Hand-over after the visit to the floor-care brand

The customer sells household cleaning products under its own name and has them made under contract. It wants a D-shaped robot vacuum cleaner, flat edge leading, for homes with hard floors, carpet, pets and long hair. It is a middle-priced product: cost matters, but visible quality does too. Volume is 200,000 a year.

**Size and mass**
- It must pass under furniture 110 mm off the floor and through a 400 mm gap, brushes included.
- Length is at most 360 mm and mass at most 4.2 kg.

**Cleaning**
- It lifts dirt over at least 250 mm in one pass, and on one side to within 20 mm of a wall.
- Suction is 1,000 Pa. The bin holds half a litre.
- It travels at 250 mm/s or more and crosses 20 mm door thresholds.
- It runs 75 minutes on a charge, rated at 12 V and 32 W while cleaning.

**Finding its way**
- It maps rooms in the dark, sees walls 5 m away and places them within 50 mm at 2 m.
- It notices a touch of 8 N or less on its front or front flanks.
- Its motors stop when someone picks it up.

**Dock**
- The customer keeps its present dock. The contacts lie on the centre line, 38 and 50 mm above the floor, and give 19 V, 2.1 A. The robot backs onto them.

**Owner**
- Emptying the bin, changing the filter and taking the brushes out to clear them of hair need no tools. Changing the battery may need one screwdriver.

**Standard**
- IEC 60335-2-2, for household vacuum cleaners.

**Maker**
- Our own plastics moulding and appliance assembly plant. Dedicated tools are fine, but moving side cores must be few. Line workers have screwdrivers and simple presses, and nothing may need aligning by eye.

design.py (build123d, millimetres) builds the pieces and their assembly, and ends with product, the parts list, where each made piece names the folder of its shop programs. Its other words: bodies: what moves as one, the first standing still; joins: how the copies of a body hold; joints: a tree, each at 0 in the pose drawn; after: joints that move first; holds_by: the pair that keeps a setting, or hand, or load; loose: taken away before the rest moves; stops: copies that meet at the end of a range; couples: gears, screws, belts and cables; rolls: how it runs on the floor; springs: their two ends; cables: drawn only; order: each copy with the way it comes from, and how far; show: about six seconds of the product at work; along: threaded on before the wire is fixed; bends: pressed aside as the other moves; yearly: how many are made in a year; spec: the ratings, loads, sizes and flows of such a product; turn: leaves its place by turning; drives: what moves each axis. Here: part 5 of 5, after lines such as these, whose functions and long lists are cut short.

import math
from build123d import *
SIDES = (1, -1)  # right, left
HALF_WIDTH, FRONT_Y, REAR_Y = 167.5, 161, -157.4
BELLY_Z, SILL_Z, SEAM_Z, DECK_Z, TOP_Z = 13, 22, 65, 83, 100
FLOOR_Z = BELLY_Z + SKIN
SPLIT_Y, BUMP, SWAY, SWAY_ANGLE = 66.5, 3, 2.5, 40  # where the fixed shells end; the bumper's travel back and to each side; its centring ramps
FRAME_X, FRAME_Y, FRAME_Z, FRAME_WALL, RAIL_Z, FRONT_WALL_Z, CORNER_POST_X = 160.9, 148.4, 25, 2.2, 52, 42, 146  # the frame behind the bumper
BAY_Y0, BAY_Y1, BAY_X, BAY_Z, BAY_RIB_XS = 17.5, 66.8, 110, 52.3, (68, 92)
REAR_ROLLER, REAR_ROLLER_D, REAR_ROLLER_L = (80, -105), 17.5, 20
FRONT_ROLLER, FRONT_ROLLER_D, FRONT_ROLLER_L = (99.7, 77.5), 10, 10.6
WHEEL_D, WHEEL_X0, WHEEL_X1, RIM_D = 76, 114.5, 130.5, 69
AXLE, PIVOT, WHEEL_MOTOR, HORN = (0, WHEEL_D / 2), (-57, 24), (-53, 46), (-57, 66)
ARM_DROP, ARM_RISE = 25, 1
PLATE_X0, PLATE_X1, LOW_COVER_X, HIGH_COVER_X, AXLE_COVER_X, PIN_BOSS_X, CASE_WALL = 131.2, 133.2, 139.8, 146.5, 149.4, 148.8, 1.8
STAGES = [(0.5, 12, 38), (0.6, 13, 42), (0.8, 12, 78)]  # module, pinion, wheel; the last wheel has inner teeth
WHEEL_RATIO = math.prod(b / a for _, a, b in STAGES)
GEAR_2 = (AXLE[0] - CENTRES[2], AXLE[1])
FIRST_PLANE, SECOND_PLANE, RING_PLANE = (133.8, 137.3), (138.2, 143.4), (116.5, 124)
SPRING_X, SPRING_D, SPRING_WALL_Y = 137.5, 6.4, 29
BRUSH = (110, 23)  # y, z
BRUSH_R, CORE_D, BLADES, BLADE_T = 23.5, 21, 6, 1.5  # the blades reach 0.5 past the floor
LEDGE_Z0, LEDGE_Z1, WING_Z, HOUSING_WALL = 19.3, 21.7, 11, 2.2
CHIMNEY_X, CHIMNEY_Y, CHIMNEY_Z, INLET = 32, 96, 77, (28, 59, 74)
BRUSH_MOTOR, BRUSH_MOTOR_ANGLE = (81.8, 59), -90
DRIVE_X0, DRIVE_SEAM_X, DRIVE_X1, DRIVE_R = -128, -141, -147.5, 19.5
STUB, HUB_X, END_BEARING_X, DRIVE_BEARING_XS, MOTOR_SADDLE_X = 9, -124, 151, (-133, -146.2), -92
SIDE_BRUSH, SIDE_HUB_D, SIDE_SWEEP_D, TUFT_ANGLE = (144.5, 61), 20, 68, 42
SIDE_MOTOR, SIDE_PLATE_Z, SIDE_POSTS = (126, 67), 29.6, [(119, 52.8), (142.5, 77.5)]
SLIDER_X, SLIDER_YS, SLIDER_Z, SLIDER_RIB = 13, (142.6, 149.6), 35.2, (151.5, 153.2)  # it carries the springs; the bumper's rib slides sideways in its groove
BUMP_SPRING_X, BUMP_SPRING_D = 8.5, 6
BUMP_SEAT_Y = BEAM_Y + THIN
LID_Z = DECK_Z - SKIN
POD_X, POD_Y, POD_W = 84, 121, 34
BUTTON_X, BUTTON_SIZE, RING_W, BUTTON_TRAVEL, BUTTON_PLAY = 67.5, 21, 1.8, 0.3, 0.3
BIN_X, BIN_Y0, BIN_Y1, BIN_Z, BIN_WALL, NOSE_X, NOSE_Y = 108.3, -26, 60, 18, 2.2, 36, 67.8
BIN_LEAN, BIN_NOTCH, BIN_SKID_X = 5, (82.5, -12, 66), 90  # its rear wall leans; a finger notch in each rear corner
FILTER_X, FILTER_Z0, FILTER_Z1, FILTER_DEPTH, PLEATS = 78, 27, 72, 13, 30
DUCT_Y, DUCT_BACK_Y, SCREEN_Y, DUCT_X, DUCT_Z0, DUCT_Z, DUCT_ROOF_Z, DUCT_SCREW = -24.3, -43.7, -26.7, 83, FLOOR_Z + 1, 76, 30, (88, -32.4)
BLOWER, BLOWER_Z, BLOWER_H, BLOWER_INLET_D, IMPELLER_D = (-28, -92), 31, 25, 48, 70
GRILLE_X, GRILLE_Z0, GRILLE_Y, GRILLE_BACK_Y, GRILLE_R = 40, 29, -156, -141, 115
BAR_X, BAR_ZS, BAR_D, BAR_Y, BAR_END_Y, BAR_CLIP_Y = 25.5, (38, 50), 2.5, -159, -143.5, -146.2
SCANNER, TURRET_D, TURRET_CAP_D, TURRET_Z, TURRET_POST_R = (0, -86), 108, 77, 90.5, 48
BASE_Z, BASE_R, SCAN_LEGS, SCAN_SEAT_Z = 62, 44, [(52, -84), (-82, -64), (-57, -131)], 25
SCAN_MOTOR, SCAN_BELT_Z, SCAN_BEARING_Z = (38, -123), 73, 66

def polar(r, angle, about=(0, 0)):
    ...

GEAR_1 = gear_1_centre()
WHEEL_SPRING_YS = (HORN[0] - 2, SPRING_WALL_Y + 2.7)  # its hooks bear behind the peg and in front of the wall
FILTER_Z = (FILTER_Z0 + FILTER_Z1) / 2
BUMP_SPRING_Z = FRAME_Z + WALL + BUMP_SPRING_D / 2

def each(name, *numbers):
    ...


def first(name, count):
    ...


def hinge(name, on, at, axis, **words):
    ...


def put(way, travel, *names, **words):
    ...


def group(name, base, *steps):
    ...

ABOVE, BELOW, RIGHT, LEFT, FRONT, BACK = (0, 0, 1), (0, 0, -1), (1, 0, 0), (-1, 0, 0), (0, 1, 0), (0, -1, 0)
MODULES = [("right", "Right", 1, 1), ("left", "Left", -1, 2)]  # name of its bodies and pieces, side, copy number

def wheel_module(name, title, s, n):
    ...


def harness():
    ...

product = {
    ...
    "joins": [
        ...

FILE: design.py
        ["Wall sensor-1", "Chassis-1", "glue"], ["Squeegee-1", "Brush guard-1", "glue"], ["Brush guard-1", "Brush housing-1", "snap"],
        ["Drive end-1", "Brush core-1", "glue"], ["Idler end-1", "Brush core-1", "glue"], ["Idler pin-1", "Idler end-1", "glue"],
        ["End bearing inner-1", "Idler pin-1", "press"], ["End bearing outer-1", "End cap-1", "press"],
        ["Drive bearing outer-1", "Drive case-1", "press"], ["Drive bearing outer-2", "Drive cover-1", "press"],
        ["Brush belt pulley-1", "Brush shaft-1", "press"], ["Brush hub-1", "Brush shaft-1", "press"],
        ["Motor belt pulley-1", "Brush motor shaft-1", "press"], ["Brush magnet disc-1", "Brush motor shaft-1", "glue"], ["Brush encoder board-1", "Brush motor-1", "solder"],
        ["Side brush bush-1", "Brush housing-1", "press"], ["Side pulley-1", "Side brush shaft-1", "press"], ["Cord pulley-1", "Side motor shaft-1", "press"],
        ["Side brush magnet-1", "Side brush hub-1", "glue"], ["Side brush magnet-1", "Side brush shaft-1", "magnet"], *[[tuft, "Side brush hub-1", "glue"] for tuft in first("Tuft", 4)],
        ["Bin lid-1", "Bin-1", "weld"], ["Filter frame-1", "Bin-1", "snap"], ["Filter pleats-1", "Filter frame-1", "glue"],
        ["Filter seal-1", "Fan duct-1", "glue"], ["Blower seal-1", "Fan duct-1", "glue"], ["Inlet seal-1", "Brush housing-1", "glue"], ["Outlet seal-1", "Exhaust grille-1", "glue"],
        ["Scanner bearing outer-1", "Scanner base-1", "glue"], ["Scanner bearing inner-1", "Scanner rotor-1", "glue"], ["Slip ring rotor-1", "Scanner rotor-1", "glue"],
        ["Cord pulley-2", "Scanner motor shaft-1", "press"], ["Light barrier-1", "Scanner base-1", "glue"],
        ["Laser-1", "Optical frame-1", "glue"], ["Lens-1", "Optical frame-1", "glue"], ["Scanner board-1", "Optical frame-1", "glue"],
        ["Turret cap-1", "Turret-1", "glue"], ["Display window-1", "Top cover-1", "glue"], ["Speaker-1", "Top cover-1", "glue"], ["Display-1", "Display board-1", "solder"],
    ],
    "joints": [
        *[joint for name, _, s, n in MODULES for joint in (
            hinge(f"{name} arm", "frame", (s * (PLATE_X1 - 10), *PIVOT), RIGHT, range=[-ARM_DROP, ARM_RISE], lifted=True),
            hinge(f"{name} wheel", f"{name} arm", (s * (WHEEL_X0 + WHEEL_X1) / 2, *AXLE), LEFT),
            hinge(f"{name} second gear", f"{name} arm", (s * PLATE_X1, *GEAR_2), LEFT),
            hinge(f"{name} first gear", f"{name} arm", (s * FIRST_PLANE[1], *GEAR_1), LEFT),
            hinge(f"{name} wheel motor", f"{name} arm", (s * (PLATE_X0 - 10), *WHEEL_MOTOR), LEFT),
            hinge(f"{name} rear roller", "frame", (s * REAR_ROLLER[0], REAR_ROLLER[1], REAR_ROLLER_D / 2), LEFT),
            hinge(f"{name} front roller", "frame", (s * FRONT_ROLLER[0], FRONT_ROLLER[1], FRONT_ROLLER_D / 2), LEFT),
            {"name": f"{name} button", "type": "slide", "on": "frame", "moves": f"{name} button", "at": [s * BUTTON_X, POD_Y, LID_Z], "axis": BELOW, "range": [-BUTTON_PLAY, BUTTON_TRAVEL],
             "holds_by": [f"Tact switch plunger-{n}", f"Tact switch-{n}"]})],
        hinge("brush", "frame", (DRIVE_BEARING_XS[0], *BRUSH), LEFT),
        hinge("brush motor", "frame", (DRIVE_X0 + 10, *BRUSH_MOTOR), LEFT),
        hinge("side brush", "frame", (*SIDE_BRUSH, WING_Z + 4), ABOVE),
        hinge("side motor", "frame", (*SIDE_MOTOR, SIDE_PLATE_Z + 10), ABOVE),
        hinge("scanner", "frame", (*SCANNER, SCAN_BEARING_Z + 3.5), ABOVE),
        hinge("scanner motor", "frame", (*SCAN_MOTOR, BASE_Z - 6), ABOVE),
        hinge("blower", "frame", (*BLOWER, BLOWER_Z + 18), BELOW),
        # A hit on a flank drives the bumper sideways, and its V-shaped windows draw it back against the springs as it goes
        {"name": "bumper", "type": "slide", "on": "frame", "moves": "bumper slider", "at": [0, FRAME_Y, BUMP_SPRING_Z], "axis": BACK, "range": [0, BUMP]},
        {"name": "bumper sideways", "type": "slide", "on": "bumper slider", "moves": "bumper", "at": [0, sum(SLIDER_RIB) / 2, BUMP_SPRING_Z], "axis": RIGHT, "range": [-SWAY, SWAY], "after": {"bumper": BUMP}},
        {"name": "bin", "type": "slide", "on": "frame", "moves": "bin", "at": [0, 0, LID_Z], "axis": ABOVE, "range": [0, 90], "loose": True},
    ],
    "stops": [
        *[{"joint": f"{name} arm", "at": at, "between": [f"{title} arm-1", f"{title} arm mount-1"]} for name, title, _, _ in MODULES for at in (-ARM_DROP, ARM_RISE)],
        *[stop for name, _, _, n in MODULES for stop in ({"joint": f"{name} button", "at": -BUTTON_PLAY, "between": [f"Button-{n}", f"Button ring-{n}"]},
                                                        {"joint": f"{name} button", "at": BUTTON_TRAVEL, "between": [f"Tact switch plunger-{n}", f"Tact switch-{n}"]})],
        {"joint": "bumper", "at": 0, "between": ["Bumper cap-1", "Top cover-1"]}, {"joint": "bumper", "at": BUMP, "between": ["Bumper-1", "Chassis-1"]},
        *[{"joint": "bumper sideways", "at": s * SWAY, "between": ["Bumper cap-1", "Top cover-1"]} for s in SIDES],
    ],
    "couples": [
        *[couple for name, _, _, n in MODULES for couple in (
            {"follows": f"{name} second gear", "drive": f"{name} wheel", "ratio": STAGES[2][2] / STAGES[2][1], "between": [f"Second gear-{n}", f"Wheel-{n}"]},
            {"follows": f"{name} first gear", "drive": f"{name} second gear", "ratio": -STAGES[1][2] / STAGES[1][1], "between": [f"First gear-{n}", f"Second gear-{n}"]},
            {"follows": f"{name} wheel motor", "drive": f"{name} first gear", "ratio": -STAGES[0][2] / STAGES[0][1], "between": [f"Motor pinion-{n}", f"First gear-{n}"]})],
        {"follows": "brush motor", "drive": "brush", "between": ["Motor belt pulley-1", "Brush belt pulley-1"], "belt": "Toothed belt-1"},
        {"follows": "side motor", "drive": "side brush", "between": ["Cord pulley-1", "Side pulley-1"], "belt": "Side belt-1"},
        {"follows": "scanner motor", "drive": "scanner", "between": ["Cord pulley-2", "Scanner rotor-1"], "belt": "Scanner belt-1"},
    ],
    "drives": [
        *[{"joint": f"{name} wheel", "by": [f"Wheel motor-{n}", f"Wheel motor shaft-{n}"], "rated": round(0.006 * WHEEL_RATIO * 0.73, 2), "peak": 1.2, "speed": 450} for name, _, _, n in MODULES],
        {"joint": "brush", "by": ["Brush motor-1", "Brush motor shaft-1"], "rated": 0.08, "peak": 0.3, "speed": 7200},
        {"joint": "side brush", "by": ["Side motor-1", "Side motor shaft-1"], "rated": 0.008, "peak": 0.015, "speed": 4800},
        {"joint": "scanner", "by": ["Scanner motor-1", "Scanner motor shaft-1"], "rated": 0.006, "peak": 0.02, "speed": 1800},
        {"joint": "blower", "by": ["Blower-1", "Blower impeller-1"], "rated": 0.018, "peak": 0.03, "speed": 48000},
    ],
    "rolls": {"along": FRONT, "wheels": [wheel for name, _, _, n in MODULES for wheel in ([f"{name} wheel", f"Tyre-{n}"], [f"{name} rear roller", f"Rear roller-{n}"], [f"{name} front roller", f"Front roller-{n}"])]},
    "springs": [
        *[{"copy": f"Wheel spring-{n}", "from": [f"{name} arm", [s * SPRING_X, WHEEL_SPRING_YS[0], HORN[1]]], "to": ["frame", [s * SPRING_X, WHEEL_SPRING_YS[1], HORN[1]]]} for name, _, s, n in MODULES],
        *[{"copy": f"Bumper spring-{n}", "from": ["frame", [s * BUMP_SPRING_X, BUMP_SEAT_Y, BUMP_SPRING_Z]], "to": ["bumper slider", [s * BUMP_SPRING_X, SLIDER_YS[1], BUMP_SPRING_Z]]} for _, _, s, n in MODULES],
    ],
    "bends": [*[[f"Switch lever-{n}", f"{title} arm-1"] for _, title, _, n in MODULES], *[[lever, "Bumper-1"] for lever in each("Switch lever", 3, 4)], *[[lever, "Bumper cap-1"] for lever in each("Switch lever", 5, 6)],
              *[[tuft, "Squeegee-1"] for tuft in first("Tuft", 4)]],
    # Supply rails
    #   PACK: ten NiMH cells, 12 V (14.5 V on charge), Micro-Fit plugs, 8 A fuse on the main board; only the charger and the main switch hang on it
    #   VM: PACK behind the main switch, 2.6 A while cleaning. The start button closes the switch and the processor holds it; it opens when idle and at 10 V, so a robot that is off draws nothing
    #   DOCK: 19 V, 2.1 A from the two bars (XH plug, 3 A), through the rectifier on the rear board and two cores of the bundle. It feeds the 5 V converter too, and so wakes a flat robot
    #   charger: 3 A fuse, the processor's switch, then a NiMH controller with its shunt: 1.5 A, ended by falling voltage, the pack's thermistor or a timer
    #   +5V: step-down converter, 1 A, for scanner, range sensors, wheel encoders and speaker;  +3V3: regulator, 0.3 A, for processor, memory and display
    # Loads
    #   wheel motors: one H-bridge each (3.6 A peak), with the Hall encoder on a five-core lead; drop switches on the same plugs (PH, 2 A). The processor sets the current limit: 1.8 A,
    #     and 0.17 A (about 0.06 N m at the wheel) for the last centimetres backward onto the dock, so that the tail stays down
    #   brush motor (stall 5 A): gate driver, low-side MOSFET, flywheel diode and shunt, on two Micro-Fit pins a pole, with its Hall encoder;  side brush motor: low-side MOSFET
    #   blower (2 A, own driver): VM on two cores of the bundle, then an XH plug on the rear board; speed lines on the flat cable
    #   scanner motor: MOSFET on the rear board;  laser, imager: +5V and serial data by the flat cable and the slip ring
    #   bumper and bin switches, drop, wall and tape sensors: processor inputs;  display, keys, buttons, speaker: the display board, on the top cover's one flat cable
    # There is no emergency stop and no brake: the start button, an open bin switch or a dropped wheel has the processor stop all motors.
    "cables": harness(),
    "order": [
        {"put": ["Chassis-1"]},
        *[step for n in (1, 2) for step in (group(f"rear roller {n}", f"Rear roller-{n}", put(RIGHT, 30, f"Rear roller pin-{n}")), put(ABOVE, 80, f"@rear roller {n}"))],
        put(ABOVE, 70, first("Roller cap", 2)), put(ABOVE, 70, first("Roller cap screw", 4)),
        group("duct", "Fan duct-1", put(ABOVE, 55, "Blower seal-1")),
        put(ABOVE, 80, "Floor seal-1"), put(ABOVE, 80, "@duct"), put(BELOW, 25, first("Duct screw", 2)), {"put": ["Filter seal-1"], "path": [[0, 8, 0], [0, 0, 70]]},
        *[step for module in MODULES for step in wheel_module(*module)],

        group("side motor", "Side bracket-1", put(ABOVE, 25, "Side motor-1", "Side motor shaft-1"), put(BELOW, 12, first("Side motor screw", 2)), put(BELOW, 10, "Cord pulley-1")),
        group("housing", "Brush housing-1", put(BELOW, 25, "Side brush bush-1"), put(BELOW, 35, "Side brush shaft-1"), put(ABOVE, 60, "Side pulley-1"), put(ABOVE, 60, "@side motor"),
              put(ABOVE, 60, first("Bracket screw", 2)), put(ABOVE, 10, "Side belt-1", in_place="wound"), put(ABOVE, 60, first("Drop sensor", 2)), put(ABOVE, 60, first("Sensor screw", 2)),
              put(BACK, 30, "Inlet seal-1")),
        put(BELOW, 90, "@housing"), put(ABOVE, 60, first("Housing screw", 4)),
        group("drive cover", "Drive cover-1", put(RIGHT, 10, "Drive bearing inner-2", "Drive bearing outer-2")),
        group("brush hub", "Brush hub-1", put(LEFT, 15, "Brush shaft-1")),
        group("brush drive", "Drive case-1", put(LEFT, 15, "Drive bearing inner-1", "Drive bearing outer-1"), put(RIGHT, 45, "@brush hub"), put(LEFT, 25, "Brush belt pulley-1"),
              put(RIGHT, 20, "Brush motor-1", "Brush motor shaft-1"), put(LEFT, 20, first("Brush motor screw", 2)), put(RIGHT, 12, "Brush encoder board-1"), put(RIGHT, 10, "Brush magnet disc-1"),
              put(LEFT, 15, "Motor belt pulley-1"), put(LEFT, 10, "Toothed belt-1", in_place="wound"), put(LEFT, 15, "@drive cover"), put(LEFT, 25, first("Drive cover screw", 3))),
        put(ABOVE, 90, "@brush drive"), put(ABOVE, 70, first("Drive screw", 2)),

        group("grille", "Exhaust grille-1", put(BACK, 25, first("Charging bar", 2)), put(FRONT, 10, first("Bar clip", 4)), put(FRONT, 10, "Outlet seal-1")),
        put(ABOVE, 60, "@grille"), put(ABOVE, 60, "Blower-1", "Blower impeller-1"), put(ABOVE, 60, first("Blower screw", 2)),

        *[put(ABOVE, 60, f"Switch-{k}", f"Switch lever-{k}") for k in (3, 4, 5, 6)], put(ABOVE, 40, "Bin switch-1", "Bin switch lever-1"), put(ABOVE, 60, each("Switch screw", 3, 4, 5, 6, 7)),
        put(ABOVE, 70, first("Tape sensor", 2), "Wall sensor-1", first("Bumper spring", 2)), put(ABOVE, 30, "Main board-1"), put(ABOVE, 30, first("Main board screw", 4)),

        group("optics", "Optical frame-1", put(ABOVE, 15, "Laser-1", "Lens-1", "Scanner board-1")),
        group("scanner", "Scanner base-1", put(ABOVE, 15, "Scanner bearing inner-1", "Scanner bearing outer-1"), put(ABOVE, 15, "Light barrier-1"),
              put(BELOW, 45, "Scanner motor-1", "Scanner motor shaft-1"), put(ABOVE, 15, first("Scanner motor screw", 2)), put(ABOVE, 15, "Scanner rotor-1"), put(ABOVE, 15, "Cord pulley-2"),
              put(BELOW, 60, "Slip ring-1", "Slip ring rotor-1"), put(BELOW, 45, first("Slip ring screw", 3)), put(ABOVE, 10, "Scanner belt-1", in_place="wound"),
              put(ABOVE, 15, "@optics"), put(ABOVE, 25, first("Optics screw", 2)), put(ABOVE, 25, "Scanner hood-1"), put(ABOVE, 25, first("Hood screw", 3)),
              put(ABOVE, 35, "Rear board-1"), put(ABOVE, 40, first("Rear board screw", 2))),
        put(ABOVE, 70, "@scanner"), put(ABOVE, 80, first("Scanner screw", 3)),

        group("bumper", "Bumper-1", put(ABOVE, 20, "Bumper cap-1"), put(BELOW, 55, first("Bumper screw", 4)), put(RIGHT, 40, "Bumper slider-1")),
        put(FRONT, 100, "@bumper"),
        group("display", "Display board-1", put(ABOVE, 10, "Display-1", first("Key contact", 4))),
        *[group(f"button board {n}", f"Button board-{n}", put(ABOVE, 10, f"Tact switch-{n}", f"Tact switch plunger-{n}")) for n in (1, 2)],
        group("top", "Top cover-1", put(BELOW, 20, first("Button ring", 2)), put(ABOVE, 10, "Display window-1", "Turret-1"), put(BELOW, 35, first("Turret screw", 4)), put(ABOVE, 10, "Turret cap-1"),
              put(BELOW, 30, first("Button", 2), "Speaker-1"), *[put(BELOW, 25, board) for board in ("@button board 1", "@button board 2", "@display")],
              put(BELOW, 25, first("Button board screw", 4), first("Display screw", 2))),
        put(ABOVE, 45, "@top"), put(ABOVE, 50, first("Cover screw", 4)), put(BELOW, 80, first("Tower screw", 2)),

        put(BELOW, 55, first("Battery pad", 2)), {"put": ["Battery socket-1", "Battery plug-1"], "path": [[-7, 0, 0], [0, 0, -55]]}, put(BELOW, 55, "Battery-1"),
        {"put": ["Battery cover-1"], "turn": {"at": [0, BAY_Y0, FLOOR_Z], "axis": LEFT, "angle": 8}, "path": [[0, 3, -0.4], [0, 0, -25]]}, put(BELOW, 25, first("Battery screw", 2)),
        group("end cap", "End cap-1", put(LEFT, 8, "End bearing inner-1", "End bearing outer-1")),
        group("main brush", "Brush core-1", put(RIGHT, 280, first("Blade", BLADES)), put(LEFT, 25, "Drive end-1"), put(RIGHT, 25, "Idler end-1"), put(RIGHT, 25, "Idler pin-1"), put(RIGHT, 12, "@end cap")),
        {"put": ["@main brush"], "turn": {"at": [HUB_X, *BRUSH], "axis": FRONT, "angle": 5.5}, "path": [[7.5, 0, -0.7], [0, 0, -60]]},
        *[group(f"front roller {n}", f"Front roller-{n}", put(RIGHT, 20, f"Front roller pin-{n}")) for n in (1, 2)],
        *[group(f"holder {n}", f"Roller holder-{n}", put(ABOVE, 15, f"@front roller {n}")) for n in (1, 2)],
        group("guard", "Brush guard-1", put(BELOW, 15, "Squeegee-1"), put(BELOW, 15, "@holder 1"), put(BELOW, 15, "@holder 2"), put(BELOW, 20, first("Holder screw", 4))),
        put(BELOW, 30, "@guard"),
        group("side brush", "Side brush hub-1", put(ABOVE, 12, "Side brush magnet-1", first("Tuft", 4))),
        put(BELOW, 15, "@side brush"),
        group("filter", "Filter frame-1", put((0, *polar(1, BIN_LEAN)), 18, "Filter pleats-1")),
        group("bin", "Bin-1", put(ABOVE, 10, "Bin lid-1"), put((0, *polar(-1, BIN_LEAN)), 25, "@filter")),
        put(ABOVE, 90, "@bin"),
    ],
    "show": [
        {"move": {"right button": BUTTON_TRAVEL}, "seconds": 0.3},
        {"move": {"right button": 0, "scanner": 360, "blower": 720}, "seconds": 0.7},
        {"move": {"roll": 400, "scanner": 1800, "blower": 3600, "brush": 1800, "side brush": 1440}, "seconds": 3, "steady": True},
        {"move": {"bumper": BUMP, "scanner": 1980, "blower": 3960, "brush": 1980, "side brush": 1620}, "seconds": 0.4, "steady": True},
        {"move": {"bumper sideways": SWAY, "scanner": 2160, "blower": 4320, "brush": 2160, "side brush": 1800}, "seconds": 0.3, "steady": True},
        {"move": {"bumper sideways": 0, "scanner": 2340, "blower": 4680, "brush": 2340, "side brush": 1980}, "seconds": 0.3, "steady": True},
        {"move": {"bumper": 0, "roll": 250, "scanner": 2880, "blower": 5760, "brush": 3240, "side brush": 2520}, "seconds": 1.4, "steady": True},
    ],
    "spec": {"size": [2 * HALF_WIDTH, FRONT_Y - BAR_Y, TOP_Z], "grams": 3700, "volts": 12, "watts": 32, "run_hours": 1.25,
             "flows": [{"of": "air", "bar": 0.01, "in": [0, CHIMNEY_Y - 16, INLET[1] - 12], "out": [0, BIN_Y0 + FILTER_DEPTH + 10, FILTER_Z], "bore": 12},
                       {"of": "air", "bar": 0.01, "in": [0, DUCT_Y - 6, FILTER_Z - 8], "out": [0, GRILLE_Y + 1, BLOWER_Z + BLOWER_H / 2], "bore": 2.5}]},
}
